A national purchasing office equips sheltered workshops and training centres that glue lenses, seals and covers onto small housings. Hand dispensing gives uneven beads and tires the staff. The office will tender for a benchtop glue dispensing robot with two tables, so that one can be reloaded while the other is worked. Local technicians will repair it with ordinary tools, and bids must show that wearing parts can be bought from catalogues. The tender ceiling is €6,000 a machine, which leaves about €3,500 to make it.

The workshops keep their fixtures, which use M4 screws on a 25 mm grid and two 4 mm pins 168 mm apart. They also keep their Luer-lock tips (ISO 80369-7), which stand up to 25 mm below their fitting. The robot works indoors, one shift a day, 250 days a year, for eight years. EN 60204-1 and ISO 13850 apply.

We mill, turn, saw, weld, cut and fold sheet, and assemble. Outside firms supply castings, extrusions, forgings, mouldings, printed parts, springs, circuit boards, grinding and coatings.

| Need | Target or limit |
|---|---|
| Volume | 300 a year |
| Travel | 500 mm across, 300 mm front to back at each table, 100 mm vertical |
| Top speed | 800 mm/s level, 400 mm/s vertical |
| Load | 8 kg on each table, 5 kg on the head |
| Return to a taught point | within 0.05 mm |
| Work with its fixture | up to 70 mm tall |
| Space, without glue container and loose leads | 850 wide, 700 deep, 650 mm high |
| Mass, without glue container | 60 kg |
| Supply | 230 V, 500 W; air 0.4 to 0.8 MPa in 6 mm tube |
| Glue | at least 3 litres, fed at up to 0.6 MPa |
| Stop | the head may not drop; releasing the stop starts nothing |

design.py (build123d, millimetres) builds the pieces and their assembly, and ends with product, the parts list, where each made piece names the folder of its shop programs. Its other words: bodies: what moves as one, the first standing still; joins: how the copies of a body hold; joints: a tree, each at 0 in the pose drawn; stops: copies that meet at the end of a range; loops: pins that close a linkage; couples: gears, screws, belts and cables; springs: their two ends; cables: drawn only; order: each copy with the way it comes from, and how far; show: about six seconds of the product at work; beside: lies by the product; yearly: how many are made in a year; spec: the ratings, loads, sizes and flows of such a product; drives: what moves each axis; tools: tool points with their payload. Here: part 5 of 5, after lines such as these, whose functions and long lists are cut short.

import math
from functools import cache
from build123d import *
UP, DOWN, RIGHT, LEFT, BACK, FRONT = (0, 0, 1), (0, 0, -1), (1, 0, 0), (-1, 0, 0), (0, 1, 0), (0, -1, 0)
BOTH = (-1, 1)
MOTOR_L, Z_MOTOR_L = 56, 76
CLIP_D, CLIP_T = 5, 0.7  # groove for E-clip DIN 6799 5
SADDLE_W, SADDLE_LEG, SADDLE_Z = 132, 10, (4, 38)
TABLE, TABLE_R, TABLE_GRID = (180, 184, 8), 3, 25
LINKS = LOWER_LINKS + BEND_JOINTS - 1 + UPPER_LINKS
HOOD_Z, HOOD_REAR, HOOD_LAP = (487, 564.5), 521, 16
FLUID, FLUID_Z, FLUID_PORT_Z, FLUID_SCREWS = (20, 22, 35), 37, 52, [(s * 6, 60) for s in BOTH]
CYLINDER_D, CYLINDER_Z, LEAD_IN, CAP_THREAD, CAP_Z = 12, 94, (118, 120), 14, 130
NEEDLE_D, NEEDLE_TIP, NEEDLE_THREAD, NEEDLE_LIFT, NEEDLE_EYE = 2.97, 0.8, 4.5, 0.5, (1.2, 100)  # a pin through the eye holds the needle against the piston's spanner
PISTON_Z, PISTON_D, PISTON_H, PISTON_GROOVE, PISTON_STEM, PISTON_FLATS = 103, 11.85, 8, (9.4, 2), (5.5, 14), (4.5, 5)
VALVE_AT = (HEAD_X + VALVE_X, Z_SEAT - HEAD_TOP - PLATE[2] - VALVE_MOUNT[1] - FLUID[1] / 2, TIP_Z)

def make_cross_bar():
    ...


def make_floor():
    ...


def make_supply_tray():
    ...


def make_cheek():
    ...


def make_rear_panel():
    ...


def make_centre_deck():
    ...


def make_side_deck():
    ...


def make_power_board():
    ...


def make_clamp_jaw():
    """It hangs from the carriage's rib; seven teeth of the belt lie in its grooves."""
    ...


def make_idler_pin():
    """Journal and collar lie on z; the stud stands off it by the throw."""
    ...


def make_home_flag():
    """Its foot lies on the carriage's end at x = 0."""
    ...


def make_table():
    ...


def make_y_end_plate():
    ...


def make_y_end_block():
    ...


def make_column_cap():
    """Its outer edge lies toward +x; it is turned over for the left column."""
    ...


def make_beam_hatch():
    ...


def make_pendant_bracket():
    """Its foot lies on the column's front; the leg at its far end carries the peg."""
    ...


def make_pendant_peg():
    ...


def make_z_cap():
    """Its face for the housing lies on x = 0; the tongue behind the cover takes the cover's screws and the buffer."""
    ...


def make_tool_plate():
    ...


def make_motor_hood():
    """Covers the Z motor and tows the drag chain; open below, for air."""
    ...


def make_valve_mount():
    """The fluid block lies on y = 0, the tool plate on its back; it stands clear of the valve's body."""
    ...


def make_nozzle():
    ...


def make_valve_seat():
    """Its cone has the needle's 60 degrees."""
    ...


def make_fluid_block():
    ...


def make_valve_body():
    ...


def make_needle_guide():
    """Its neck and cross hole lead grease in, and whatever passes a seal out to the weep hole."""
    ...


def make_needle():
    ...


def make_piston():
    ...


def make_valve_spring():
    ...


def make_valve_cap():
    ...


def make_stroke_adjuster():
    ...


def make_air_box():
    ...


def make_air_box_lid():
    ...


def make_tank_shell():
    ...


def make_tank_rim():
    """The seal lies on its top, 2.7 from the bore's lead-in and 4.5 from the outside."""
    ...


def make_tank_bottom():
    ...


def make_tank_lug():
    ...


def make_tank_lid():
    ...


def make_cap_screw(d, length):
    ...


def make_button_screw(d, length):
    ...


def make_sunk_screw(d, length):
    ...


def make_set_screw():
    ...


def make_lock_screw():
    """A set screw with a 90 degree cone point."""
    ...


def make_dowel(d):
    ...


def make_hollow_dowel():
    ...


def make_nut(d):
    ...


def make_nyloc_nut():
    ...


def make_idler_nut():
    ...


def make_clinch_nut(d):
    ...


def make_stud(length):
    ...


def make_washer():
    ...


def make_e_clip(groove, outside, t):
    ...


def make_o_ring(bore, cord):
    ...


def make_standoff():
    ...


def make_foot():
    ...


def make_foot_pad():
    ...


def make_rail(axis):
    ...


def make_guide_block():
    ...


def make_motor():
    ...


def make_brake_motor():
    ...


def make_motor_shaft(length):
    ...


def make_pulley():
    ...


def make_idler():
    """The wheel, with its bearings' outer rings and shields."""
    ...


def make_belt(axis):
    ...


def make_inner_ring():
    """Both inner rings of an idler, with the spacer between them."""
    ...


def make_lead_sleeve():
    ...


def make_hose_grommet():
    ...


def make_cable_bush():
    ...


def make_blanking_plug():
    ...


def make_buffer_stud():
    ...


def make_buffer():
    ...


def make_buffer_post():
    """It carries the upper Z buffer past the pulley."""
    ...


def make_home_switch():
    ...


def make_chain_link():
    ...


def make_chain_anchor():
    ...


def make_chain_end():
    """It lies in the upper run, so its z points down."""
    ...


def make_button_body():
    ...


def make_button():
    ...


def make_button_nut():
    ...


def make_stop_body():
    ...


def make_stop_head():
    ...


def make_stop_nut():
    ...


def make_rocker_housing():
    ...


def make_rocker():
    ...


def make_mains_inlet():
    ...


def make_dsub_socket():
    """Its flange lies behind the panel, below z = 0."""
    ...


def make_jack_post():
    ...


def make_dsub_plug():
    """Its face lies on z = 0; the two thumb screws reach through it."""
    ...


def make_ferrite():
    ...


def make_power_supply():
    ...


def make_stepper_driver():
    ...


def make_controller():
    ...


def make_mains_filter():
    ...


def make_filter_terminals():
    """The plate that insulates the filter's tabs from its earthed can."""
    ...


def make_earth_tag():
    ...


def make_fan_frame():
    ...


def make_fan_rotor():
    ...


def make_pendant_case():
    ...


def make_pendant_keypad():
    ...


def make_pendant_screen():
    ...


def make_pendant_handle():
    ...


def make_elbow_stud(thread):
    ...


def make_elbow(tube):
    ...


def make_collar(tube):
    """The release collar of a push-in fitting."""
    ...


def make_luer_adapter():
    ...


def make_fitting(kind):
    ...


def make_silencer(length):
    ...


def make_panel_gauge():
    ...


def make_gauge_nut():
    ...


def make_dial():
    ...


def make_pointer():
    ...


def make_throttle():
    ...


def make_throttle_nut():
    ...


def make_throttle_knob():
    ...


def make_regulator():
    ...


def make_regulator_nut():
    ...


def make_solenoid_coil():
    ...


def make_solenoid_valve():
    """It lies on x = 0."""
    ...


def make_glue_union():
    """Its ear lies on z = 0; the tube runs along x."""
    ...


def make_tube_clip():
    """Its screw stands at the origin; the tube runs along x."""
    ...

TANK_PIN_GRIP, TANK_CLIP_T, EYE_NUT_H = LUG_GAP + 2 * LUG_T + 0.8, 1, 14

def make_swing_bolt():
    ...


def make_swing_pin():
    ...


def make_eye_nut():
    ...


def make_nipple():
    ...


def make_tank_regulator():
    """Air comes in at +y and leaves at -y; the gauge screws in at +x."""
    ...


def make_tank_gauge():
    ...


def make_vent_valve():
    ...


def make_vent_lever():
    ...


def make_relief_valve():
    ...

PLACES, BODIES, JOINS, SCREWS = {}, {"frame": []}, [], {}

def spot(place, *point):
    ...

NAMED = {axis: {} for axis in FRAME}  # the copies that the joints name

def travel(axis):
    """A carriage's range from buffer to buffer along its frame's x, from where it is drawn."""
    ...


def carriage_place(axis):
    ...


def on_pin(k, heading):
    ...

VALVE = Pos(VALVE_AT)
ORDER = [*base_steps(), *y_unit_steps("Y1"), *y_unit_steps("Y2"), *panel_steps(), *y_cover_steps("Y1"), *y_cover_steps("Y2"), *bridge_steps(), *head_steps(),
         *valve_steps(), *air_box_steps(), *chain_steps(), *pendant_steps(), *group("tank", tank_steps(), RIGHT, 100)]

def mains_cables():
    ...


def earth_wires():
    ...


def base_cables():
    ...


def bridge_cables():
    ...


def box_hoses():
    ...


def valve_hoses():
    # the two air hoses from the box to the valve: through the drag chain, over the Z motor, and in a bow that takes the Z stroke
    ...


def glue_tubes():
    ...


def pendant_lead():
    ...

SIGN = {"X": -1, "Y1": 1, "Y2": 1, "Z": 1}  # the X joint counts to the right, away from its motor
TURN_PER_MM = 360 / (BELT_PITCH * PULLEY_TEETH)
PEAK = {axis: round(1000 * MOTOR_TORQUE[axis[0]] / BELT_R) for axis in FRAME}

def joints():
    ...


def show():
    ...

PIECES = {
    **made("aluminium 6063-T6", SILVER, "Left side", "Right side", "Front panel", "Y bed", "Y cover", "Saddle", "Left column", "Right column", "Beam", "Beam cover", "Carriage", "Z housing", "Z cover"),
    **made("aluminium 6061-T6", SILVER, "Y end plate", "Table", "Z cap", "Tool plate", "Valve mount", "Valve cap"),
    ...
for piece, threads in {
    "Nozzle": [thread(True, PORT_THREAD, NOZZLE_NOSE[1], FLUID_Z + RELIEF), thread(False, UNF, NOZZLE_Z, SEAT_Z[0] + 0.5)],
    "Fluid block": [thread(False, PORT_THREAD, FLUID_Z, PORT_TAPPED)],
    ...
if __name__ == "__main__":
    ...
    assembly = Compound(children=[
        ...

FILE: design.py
        *[place * make_y_end_plate() for place in PLACES["Y end plate"]],  # Y end plate
        *[place * make_table() for place in PLACES["Table"]],  # Table
        *[place * make_z_cap() for place in PLACES["Z cap"]],  # Z cap
        *[place * make_tool_plate() for place in PLACES["Tool plate"]],  # Tool plate
        *[place * make_valve_mount() for place in PLACES["Valve mount"]],  # Valve mount
        *[place * make_valve_cap() for place in PLACES["Valve cap"]],  # Valve cap
        *[place * make_cross_bar() for place in PLACES["Cross bar"]],  # Cross bar
        *[place * make_supply_tray() for place in PLACES["Supply tray"]],  # Supply tray
        *[place * make_pendant_bracket() for place in PLACES["Pendant bracket"]],  # Pendant bracket
        *[place * make_clamp_jaw() for place in PLACES["Clamp jaw"]],  # Clamp jaw
        *[place * make_y_end_block() for place in PLACES["Y end block"]],  # Y end block
        *[place * make_valve_body() for place in PLACES["Valve body"]],  # Valve body
        *[place * make_cheek() for place in PLACES["Cheek"]],  # Cheek
        *[place * make_column_cap() for place in PLACES["Column cap"]],  # Column cap
        *[place * make_beam_hatch() for place in PLACES["Beam hatch"]],  # Beam hatch
        *[place * make_floor() for place in PLACES["Floor"]],  # Floor
        *[place * make_rear_panel() for place in PLACES["Rear panel"]],  # Rear panel
        *[place * make_motor_hood() for place in PLACES["Motor hood"]],  # Motor hood
        *[place * make_air_box() for place in PLACES["Air box"]],  # Air box
        *[place * make_air_box_lid() for place in PLACES["Air box lid"]],  # Air box lid
        *[place * make_centre_deck() for place in PLACES["Centre deck"]],  # Centre deck
        *[place * make_side_deck() for place in PLACES["Side deck"]],  # Side deck
        *[place * make_home_flag() for place in PLACES["Home flag"]],  # Home flag
        *[place * make_valve_spring() for place in PLACES["Valve spring"]],  # Valve spring
        *[place * make_idler_pin() for place in PLACES["Idler pin"]],  # Idler pin
        *[place * make_pendant_peg() for place in PLACES["Pendant peg"]],  # Pendant peg
        *[place * make_nozzle() for place in PLACES["Nozzle"]],  # Nozzle
        *[place * make_valve_seat() for place in PLACES["Valve seat"]],  # Valve seat
        *[place * make_fluid_block() for place in PLACES["Fluid block"]],  # Fluid block
        *[place * make_stroke_adjuster() for place in PLACES["Stroke adjuster"]],  # Stroke adjuster
        *[place * make_needle() for place in PLACES["Needle"]],  # Needle
        *[place * make_needle_guide() for place in PLACES["Needle guide"]],  # Needle guide
        *[place * make_piston() for place in PLACES["Piston"]],  # Piston
        *[place * make_tank_shell() for place in PLACES["Tank shell"]],  # Tank shell
        *[place * make_tank_rim() for place in PLACES["Tank rim"]],  # Tank rim
        *[place * make_tank_bottom() for place in PLACES["Tank bottom"]],  # Tank bottom
        *[place * make_tank_lug() for place in PLACES["Tank lug"]],  # Tank lug
        *[place * make_tank_lid() for place in PLACES["Tank lid"]],  # Tank lid
        *[place * make_power_board() for place in PLACES["Power board"]],  # Power board
        *[place * make_button_screw(4, 6) for place in PLACES["Button screw M4x6"]],  # Button screw M4x6
        *[place * make_button_screw(4, 8) for place in PLACES["Button screw M4x8"]],  # Button screw M4x8
        *[place * make_button_screw(3, 6) for place in PLACES["Button screw M3x6"]],  # Button screw M3x6
        *[place * make_cap_screw(6, 25) for place in PLACES["Cap screw M6x25"]],  # Cap screw M6x25
        *[place * make_button_screw(4, 10) for place in PLACES["Button screw M4x10"]],  # Button screw M4x10
        *[place * make_cap_screw(4, 12) for place in PLACES["Cap screw M4x12"]],  # Cap screw M4x12
        *[place * make_cap_screw(4, 10) for place in PLACES["Cap screw M4x10"]],  # Cap screw M4x10
        *[place * make_cap_screw(3, 8) for place in PLACES["Cap screw M3x8"]],  # Cap screw M3x8
        *[place * make_cap_screw(3, 6) for place in PLACES["Cap screw M3x6"]],  # Cap screw M3x6
        *[place * make_cap_screw(3, 12) for place in PLACES["Cap screw M3x12"]],  # Cap screw M3x12
        *[place * make_button_screw(4, 16) for place in PLACES["Button screw M4x16"]],  # Button screw M4x16
        *[place * make_button_screw(3, 5) for place in PLACES["Button screw M3x5"]],  # Button screw M3x5
        *[place * make_cap_screw(4, 20) for place in PLACES["Cap screw M4x20"]],  # Cap screw M4x20
        *[place * make_cap_screw(5, 16) for place in PLACES["Cap screw M5x16"]],  # Cap screw M5x16
        *[place * make_cap_screw(4, 35) for place in PLACES["Cap screw M4x35"]],  # Cap screw M4x35
        *[place * make_button_screw(3, 8) for place in PLACES["Button screw M3x8"]],  # Button screw M3x8
        *[place * make_sunk_screw(4, 16) for place in PLACES["Countersunk screw M4x16"]],  # Countersunk screw M4x16
        *[place * make_cap_screw(6, 35) for place in PLACES["Cap screw M6x35"]],  # Cap screw M6x35
        *[place * make_button_screw(5, 6) for place in PLACES["Button screw M5x6"]],  # Button screw M5x6
        *[place * make_cap_screw(3, 25) for place in PLACES["Cap screw M3x25"]],  # Cap screw M3x25
        *[place * make_set_screw() for place in PLACES["Set screw"]],  # Set screw
        *[place * make_lock_screw() for place in PLACES["Lock screw"]],  # Lock screw
        *[place * make_dowel(3) for place in PLACES["Dowel 3x10"]],  # Dowel 3x10
        *[place * make_dowel(4) for place in PLACES["Dowel 4x10"]],  # Dowel 4x10
        *[place * make_dowel(5) for place in PLACES["Dowel 5x16"]],  # Dowel 5x16
        *[place * make_hollow_dowel() for place in PLACES["Hollow dowel"]],  # Hollow dowel
        *[place * make_nut(4) for place in PLACES["Nut M4"]],  # Nut M4
        *[place * make_nyloc_nut() for place in PLACES["Nyloc nut"]],  # Nyloc nut
        *[place * make_nut(8) for place in PLACES["Nut M8"]],  # Nut M8
        *[place * make_nut(6) for place in PLACES["Lock nut"]],  # Lock nut
        *[place * make_nut(10) for place in PLACES["Thin nut M10"]],  # Thin nut M10
        *[place * make_nut(14) for place in PLACES["Thin nut M14"]],  # Thin nut M14
        *[place * make_washer() for place in PLACES["Washer"]],  # Washer
        *[place * make_clinch_nut(3) for place in PLACES["Clinch nut M3"]],  # Clinch nut M3
        *[place * make_clinch_nut(4) for place in PLACES["Clinch nut M4"]],  # Clinch nut M4
        *[place * make_standoff() for place in PLACES["Standoff"]],  # Standoff
        *[place * make_stud(16) for place in PLACES["Earth stud"]],  # Earth stud
        *[place * make_stud(10) for place in PLACES["Bonding stud"]],  # Bonding stud
        *[place * make_e_clip(CLIP_D, 11, CLIP_T) for place in PLACES["Idler clip"]],  # Idler clip
        *[place * make_e_clip(8, 16, TANK_CLIP_T) for place in PLACES["Pin clip"]],  # Pin clip
        *[place * make_inner_ring() for place in PLACES["Bearing inner ring"]],  # Bearing inner ring
        *[place * make_idler() for place in PLACES["Idler"]],  # Idler
        *[place * make_idler_nut() for place in PLACES["Idler nut"]],  # Idler nut
        *[place * make_o_ring(3, 1.5) for place in PLACES["Needle seal"]],  # Needle seal
        *[place * make_o_ring(9, 1.5) for place in PLACES["Piston seal"]],  # Piston seal
        *[place * make_o_ring(5, 1.5) for place in PLACES["Nozzle seal"]],  # Nozzle seal
        *[place * make_o_ring(12, 1.5) for place in PLACES["Cap seal"]],  # Cap seal
        *[place * make_o_ring(2.4, 1) for place in PLACES["Adjuster seal"]],  # Adjuster seal
        *[place * make_o_ring(132, 3) for place in PLACES["Lid seal"]],  # Lid seal
        *[place * make_foot() for place in PLACES["Foot"]],  # Foot
        *[place * make_foot_pad() for place in PLACES["Foot pad"]],  # Foot pad
        *[place * make_rail("X") for place in PLACES["X rail"]],  # X rail
        *[place * make_rail("Y") for place in PLACES["Y rail"]],  # Y rail
        *[place * make_rail("Z") for place in PLACES["Z rail"]],  # Z rail
        *[place * make_guide_block() for place in PLACES["Guide block"]],  # Guide block
        *[place * make_motor() for place in PLACES["Motor"]],  # Motor
        *[place * make_motor_shaft(MOTOR_L) for place in PLACES["Motor shaft"]],  # Motor shaft
        *[place * make_brake_motor() for place in PLACES["Brake motor"]],  # Brake motor
        *[place * make_motor_shaft(Z_MOTOR_L) for place in PLACES["Brake motor shaft"]],  # Brake motor shaft
        *[place * make_pulley() for place in PLACES["Pulley"]],  # Pulley
        *[place * make_belt("X") for place in PLACES["X belt"]],  # X belt
        *[place * make_belt("Y") for place in PLACES["Y belt"]],  # Y belt
        *[place * make_belt("Z") for place in PLACES["Z belt"]],  # Z belt
        *[place * make_lead_sleeve() for place in PLACES["Lead sleeve"]],  # Lead sleeve
        *[place * make_hose_grommet() for place in PLACES["Hose grommet"]],  # Hose grommet
        *[place * make_cable_bush() for place in PLACES["Cable bush"]],  # Cable bush
        *[place * make_blanking_plug() for place in PLACES["Blanking plug"]],  # Blanking plug
        *[place * make_buffer_post() for place in PLACES["Buffer post"]],  # Buffer post
        *[place * make_buffer_stud() for place in PLACES["Buffer stud"]],  # Buffer stud
        *[place * make_buffer() for place in PLACES["Buffer"]],  # Buffer
        *[place * make_home_switch() for place in PLACES["Home switch"]],  # Home switch
        *[place * make_chain_link() for place in PLACES["Chain link"]],  # Chain link
        *[place * make_chain_anchor() for place in PLACES["Chain anchor"]],  # Chain anchor
        *[place * make_chain_end() for place in PLACES["Chain end"]],  # Chain end
        *[place * make_button_body() for place in PLACES["Button body"]],  # Button body
        *[place * make_button() for place in PLACES["Button"]],  # Button
        *[place * make_button_nut() for place in PLACES["Button nut"]],  # Button nut
        *[place * make_stop_body() for place in PLACES["Stop body"]],  # Stop body
        *[place * make_stop_head() for place in PLACES["Stop head"]],  # Stop head
        *[place * make_stop_nut() for place in PLACES["Stop nut"]],  # Stop nut
        *[place * make_rocker_housing() for place in PLACES["Rocker housing"]],  # Rocker housing
        *[place * make_rocker() for place in PLACES["Rocker"]],  # Rocker
        *[place * make_mains_inlet() for place in PLACES["Mains inlet"]],  # Mains inlet
        *[place * make_dsub_socket() for place in PLACES["D-sub socket"]],  # D-sub socket
        *[place * make_jack_post() for place in PLACES["Jack post"]],  # Jack post
        *[place * make_dsub_plug() for place in PLACES["D-sub plug"]],  # D-sub plug
        *[place * make_ferrite() for place in PLACES["Ferrite"]],  # Ferrite
        *[place * make_power_supply() for place in PLACES["Power supply"]],  # Power supply
        *[place * make_stepper_driver() for place in PLACES["Stepper driver"]],  # Stepper driver
        *[place * make_controller() for place in PLACES["Controller"]],  # Controller
        *[place * make_mains_filter() for place in PLACES["Mains filter"]],  # Mains filter
        *[place * make_filter_terminals() for place in PLACES["Filter terminals"]],  # Filter terminals
        *[place * make_earth_tag() for place in PLACES["Earth tag"]],  # Earth tag
        *[place * make_fan_frame() for place in PLACES["Fan frame"]],  # Fan frame
        *[place * make_fan_rotor() for place in PLACES["Fan rotor"]],  # Fan rotor
        *[place * make_pendant_case() for place in PLACES["Pendant case"]],  # Pendant case
        *[place * make_pendant_keypad() for place in PLACES["Pendant keypad"]],  # Pendant keypad
        *[place * make_pendant_screen() for place in PLACES["Pendant screen"]],  # Pendant screen
        *[place * make_pendant_handle() for place in PLACES["Pendant handle"]],  # Pendant handle
        *[place * make_luer_adapter() for place in PLACES["Luer adapter"]],  # Luer adapter
        *[place * make_elbow_stud(5) for place in PLACES["Air elbow stud"]],  # Air elbow stud
        *[place * make_elbow(4) for place in PLACES["Air elbow"]],  # Air elbow
        *[place * make_collar(4) for place in PLACES["Air elbow collar"]],  # Air elbow collar
        *[place * make_elbow_stud(6) for place in PLACES["Glue elbow stud"]],  # Glue elbow stud
        *[place * make_elbow(6) for place in PLACES["Glue elbow"]],  # Glue elbow
        *[place * make_collar(6) for place in PLACES["Glue elbow collar"]],  # Glue elbow collar
        *[place * make_fitting("bulkhead") for place in PLACES["Bulkhead"]],  # Bulkhead
        *[place * make_collar(4) for place in PLACES["Bulkhead collar"]],  # Bulkhead collar
        *[place * make_fitting("inlet") for place in PLACES["Air inlet"]],  # Air inlet
        *[place * make_collar(6) for place in PLACES["Air inlet collar"]],  # Air inlet collar
        *[place * make_fitting("tank") for place in PLACES["Tank fitting"]],  # Tank fitting
        *[place * make_collar(6) for place in PLACES["Tank fitting collar"]],  # Tank fitting collar
        *[place * make_silencer(24) for place in PLACES["Silencer"]],  # Silencer
        *[place * make_silencer(6) for place in PLACES["Short silencer"]],  # Short silencer
        *[place * make_panel_gauge() for place in PLACES["Panel gauge"]],  # Panel gauge
        *[place * make_dial() for place in PLACES["Gauge dial"]],  # Gauge dial
        *[place * make_pointer() for place in PLACES["Gauge pointer"]],  # Gauge pointer
        *[place * make_gauge_nut() for place in PLACES["Gauge nut"]],  # Gauge nut
        *[place * make_throttle() for place in PLACES["Throttle"]],  # Throttle
        *[place * make_throttle_nut() for place in PLACES["Throttle nut"]],  # Throttle nut
        *[place * make_throttle_knob() for place in PLACES["Throttle knob"]],  # Throttle knob
        *[place * make_regulator() for place in PLACES["Regulator"]],  # Regulator
        *[place * make_regulator_nut() for place in PLACES["Regulator nut"]],  # Regulator nut
        *[place * make_solenoid_valve() for place in PLACES["Solenoid valve"]],  # Solenoid valve
        *[place * make_solenoid_coil() for place in PLACES["Solenoid coil"]],  # Solenoid coil
        *[place * make_glue_union() for place in PLACES["Glue union"]],  # Glue union
        *[place * make_tube_clip() for place in PLACES["Tube clip"]],  # Tube clip
        *[place * make_swing_bolt() for place in PLACES["Swing bolt"]],  # Swing bolt
        *[place * make_swing_pin() for place in PLACES["Swing pin"]],  # Swing pin
        *[place * make_eye_nut() for place in PLACES["Eye nut"]],  # Eye nut
        *[place * make_nipple() for place in PLACES["Nipple"]],  # Nipple
        *[place * make_tank_regulator() for place in PLACES["Tank regulator"]],  # Tank regulator
        *[place * make_regulator_nut() for place in PLACES["Tank regulator ring"]],  # Tank regulator ring
        *[place * make_tank_gauge() for place in PLACES["Tank gauge"]],  # Tank gauge
        *[place * make_vent_valve() for place in PLACES["Vent valve"]],  # Vent valve
        *[place * make_vent_lever() for place in PLACES["Vent lever"]],  # Vent lever
        *[place * make_relief_valve() for place in PLACES["Relief valve"]],  # Relief valve
    ])

product = {
    "name": "Benchtop two-table glue dispensing robot",
    "yearly": 300,
    "pieces": PIECES,
    "bodies": BODIES,
    # Screws on moving links, the pulleys' set screws and the needle's thread are set with thread locker. Every dowel is pressed into one piece and slips into the other.
    "joins": JOINS,
    "joints": joints(),
    "stops": [*[{"joint": axis, "at": SIGN[axis] * reach, "between": [named["carriage"], named[end]]} for axis, named in NAMED.items() for end, reach in zip(BOTH, travel(axis))],
              {"joint": "needle", "at": 0, "between": ["Needle-1", "Valve seat-1"]}, {"joint": "needle", "at": NEEDLE_LIFT, "between": ["Piston-1", "Stroke adjuster-1"]}],
    "loops": [{"between": [f"link {LINKS}", "head"], "at": spot(on_pin(LINKS, 0), 0, 0, 0), "axis": list(BACK)}],
    "couples": [couple for axis, named in NAMED.items() for couple in (
        {"follows": f"{axis} rotor", "drive": axis, "ratio": -SIGN[axis] * TURN_PER_MM, "between": [named["pulley"], named["clamp"]], "belt": named["belt"]},
        {"follows": f"{axis} idler", "drive": f"{axis} rotor", "between": [named["idler"], named["pulley"]], "belt": named["belt"]})],
    "springs": [{"copy": "Valve spring-1", "from": ["needle", spot(VALVE, 0, 0, PISTON_Z + PISTON_H)], "to": ["slide", spot(VALVE, 0, 0, CAP_Z)]}],
    "drives": [*[{"joint": axis, "by": [named["case"], named["shaft"]], "rated": PEAK[axis] // 2, "peak": PEAK[axis], "speed": 400 if axis == "Z" else 800, "brake": axis == "Z"} for axis, named in NAMED.items()],
               {"joint": "needle", "by": ["Valve body-1", "Piston-1"], "rated": 42, "peak": 63, "speed": 50}],  # 12 mm piston at 4 and 6 bar
    "tools": [{"on": "Tool plate-1", "at": list(VALVE_AT), "payload_kg": 5},
              *[{"on": f"Table-{k + 1}", "at": spot(carriage_place(axis), 0, 0, SADDLE_Z[1] + TABLE[2]), "payload_kg": 8} for k, axis in enumerate(("Y1", "Y2"))]],
    # Mains, 230 V 2 A: fused inlet, filter, two-pole rocker, power supply. Earth: from the inlet to the floor's stud, and from there to supply, front panel and rear panel.
    # 24 V 14.6 A from the supply to the power board, which shares it out:
    #   logic, 2 A fuse, always on: controller (0.5 A; it gives 5 V to the pendant), fan (0.08 A), four home switches
    #   from logic through the stop button, normally closed: a latch relay, which only the reset button pulls in, and which feeds the drive relay's coil
    #   drives, 10 A fuse, behind the drive relay and a soft start: four drivers (2 A each; 4.2 A peak out for 2.8 A motors); Z has a diode and 4400 uF of its own
    #   from the drive rail, behind 0.75 A and the latch relay: Z brake (0.17 A) and solenoid valve (0.13 A)
    # Pressed, the stop cuts brake and solenoid at once, so Z holds and the needle shuts. The controller halts the axes, and the drive relay drops 0.3 to 0.7 s later.
    # When mains, the 10 A fuse or the drive relay fails, the brake falls in at 21.5 V through its suppressor, while the Z driver holds for another 20 ms.
    # Controller: step and direction to each driver; brake and solenoid through the board's transistors; on its inputs the home switches, three buttons,
    # the latch, the drive rail, and the drive relay's contact, so that it sees a welded one.
    # Y motors and switches are wired in the base; X and the solenoid up the left column; Z motor, brake and switch on through the drag chain.
    # Shop air, 0.4 to 0.8 MPa, is plugged in under the air box and on top of the tank's regulator; the mains cord and these two hoses are the user's.
    "cables": [*mains_cables(), *earth_wires(), *base_cables(), *bridge_cables(), *box_hoses(), *valve_hoses(), *glue_tubes(), pendant_lead()],
    # "opened": O-rings and grommets are stretched in, and the chain's links snap together. "threaded": a belt is laid into its jaw; the ferrites come moulded on the lead
    "order": ORDER,
    "show": show(),
    "beside": ["Tank shell-1"],
    "spec": {"size": [None, None, HOOD_Z[1]], "grams": 59000, "volts": 230, "watts": 350,
             "loads": [{"in": "Tank shell-1", "bar": 7}],
             "flows": [{"of": "glue", "bar": 6, "in": spot(VALVE, -4, 0, FLUID_PORT_Z), "out": spot(VALVE, 0, 0, 2), "open": {"needle": NEEDLE_LIFT}, "shut": {"needle": 0}}]},
}
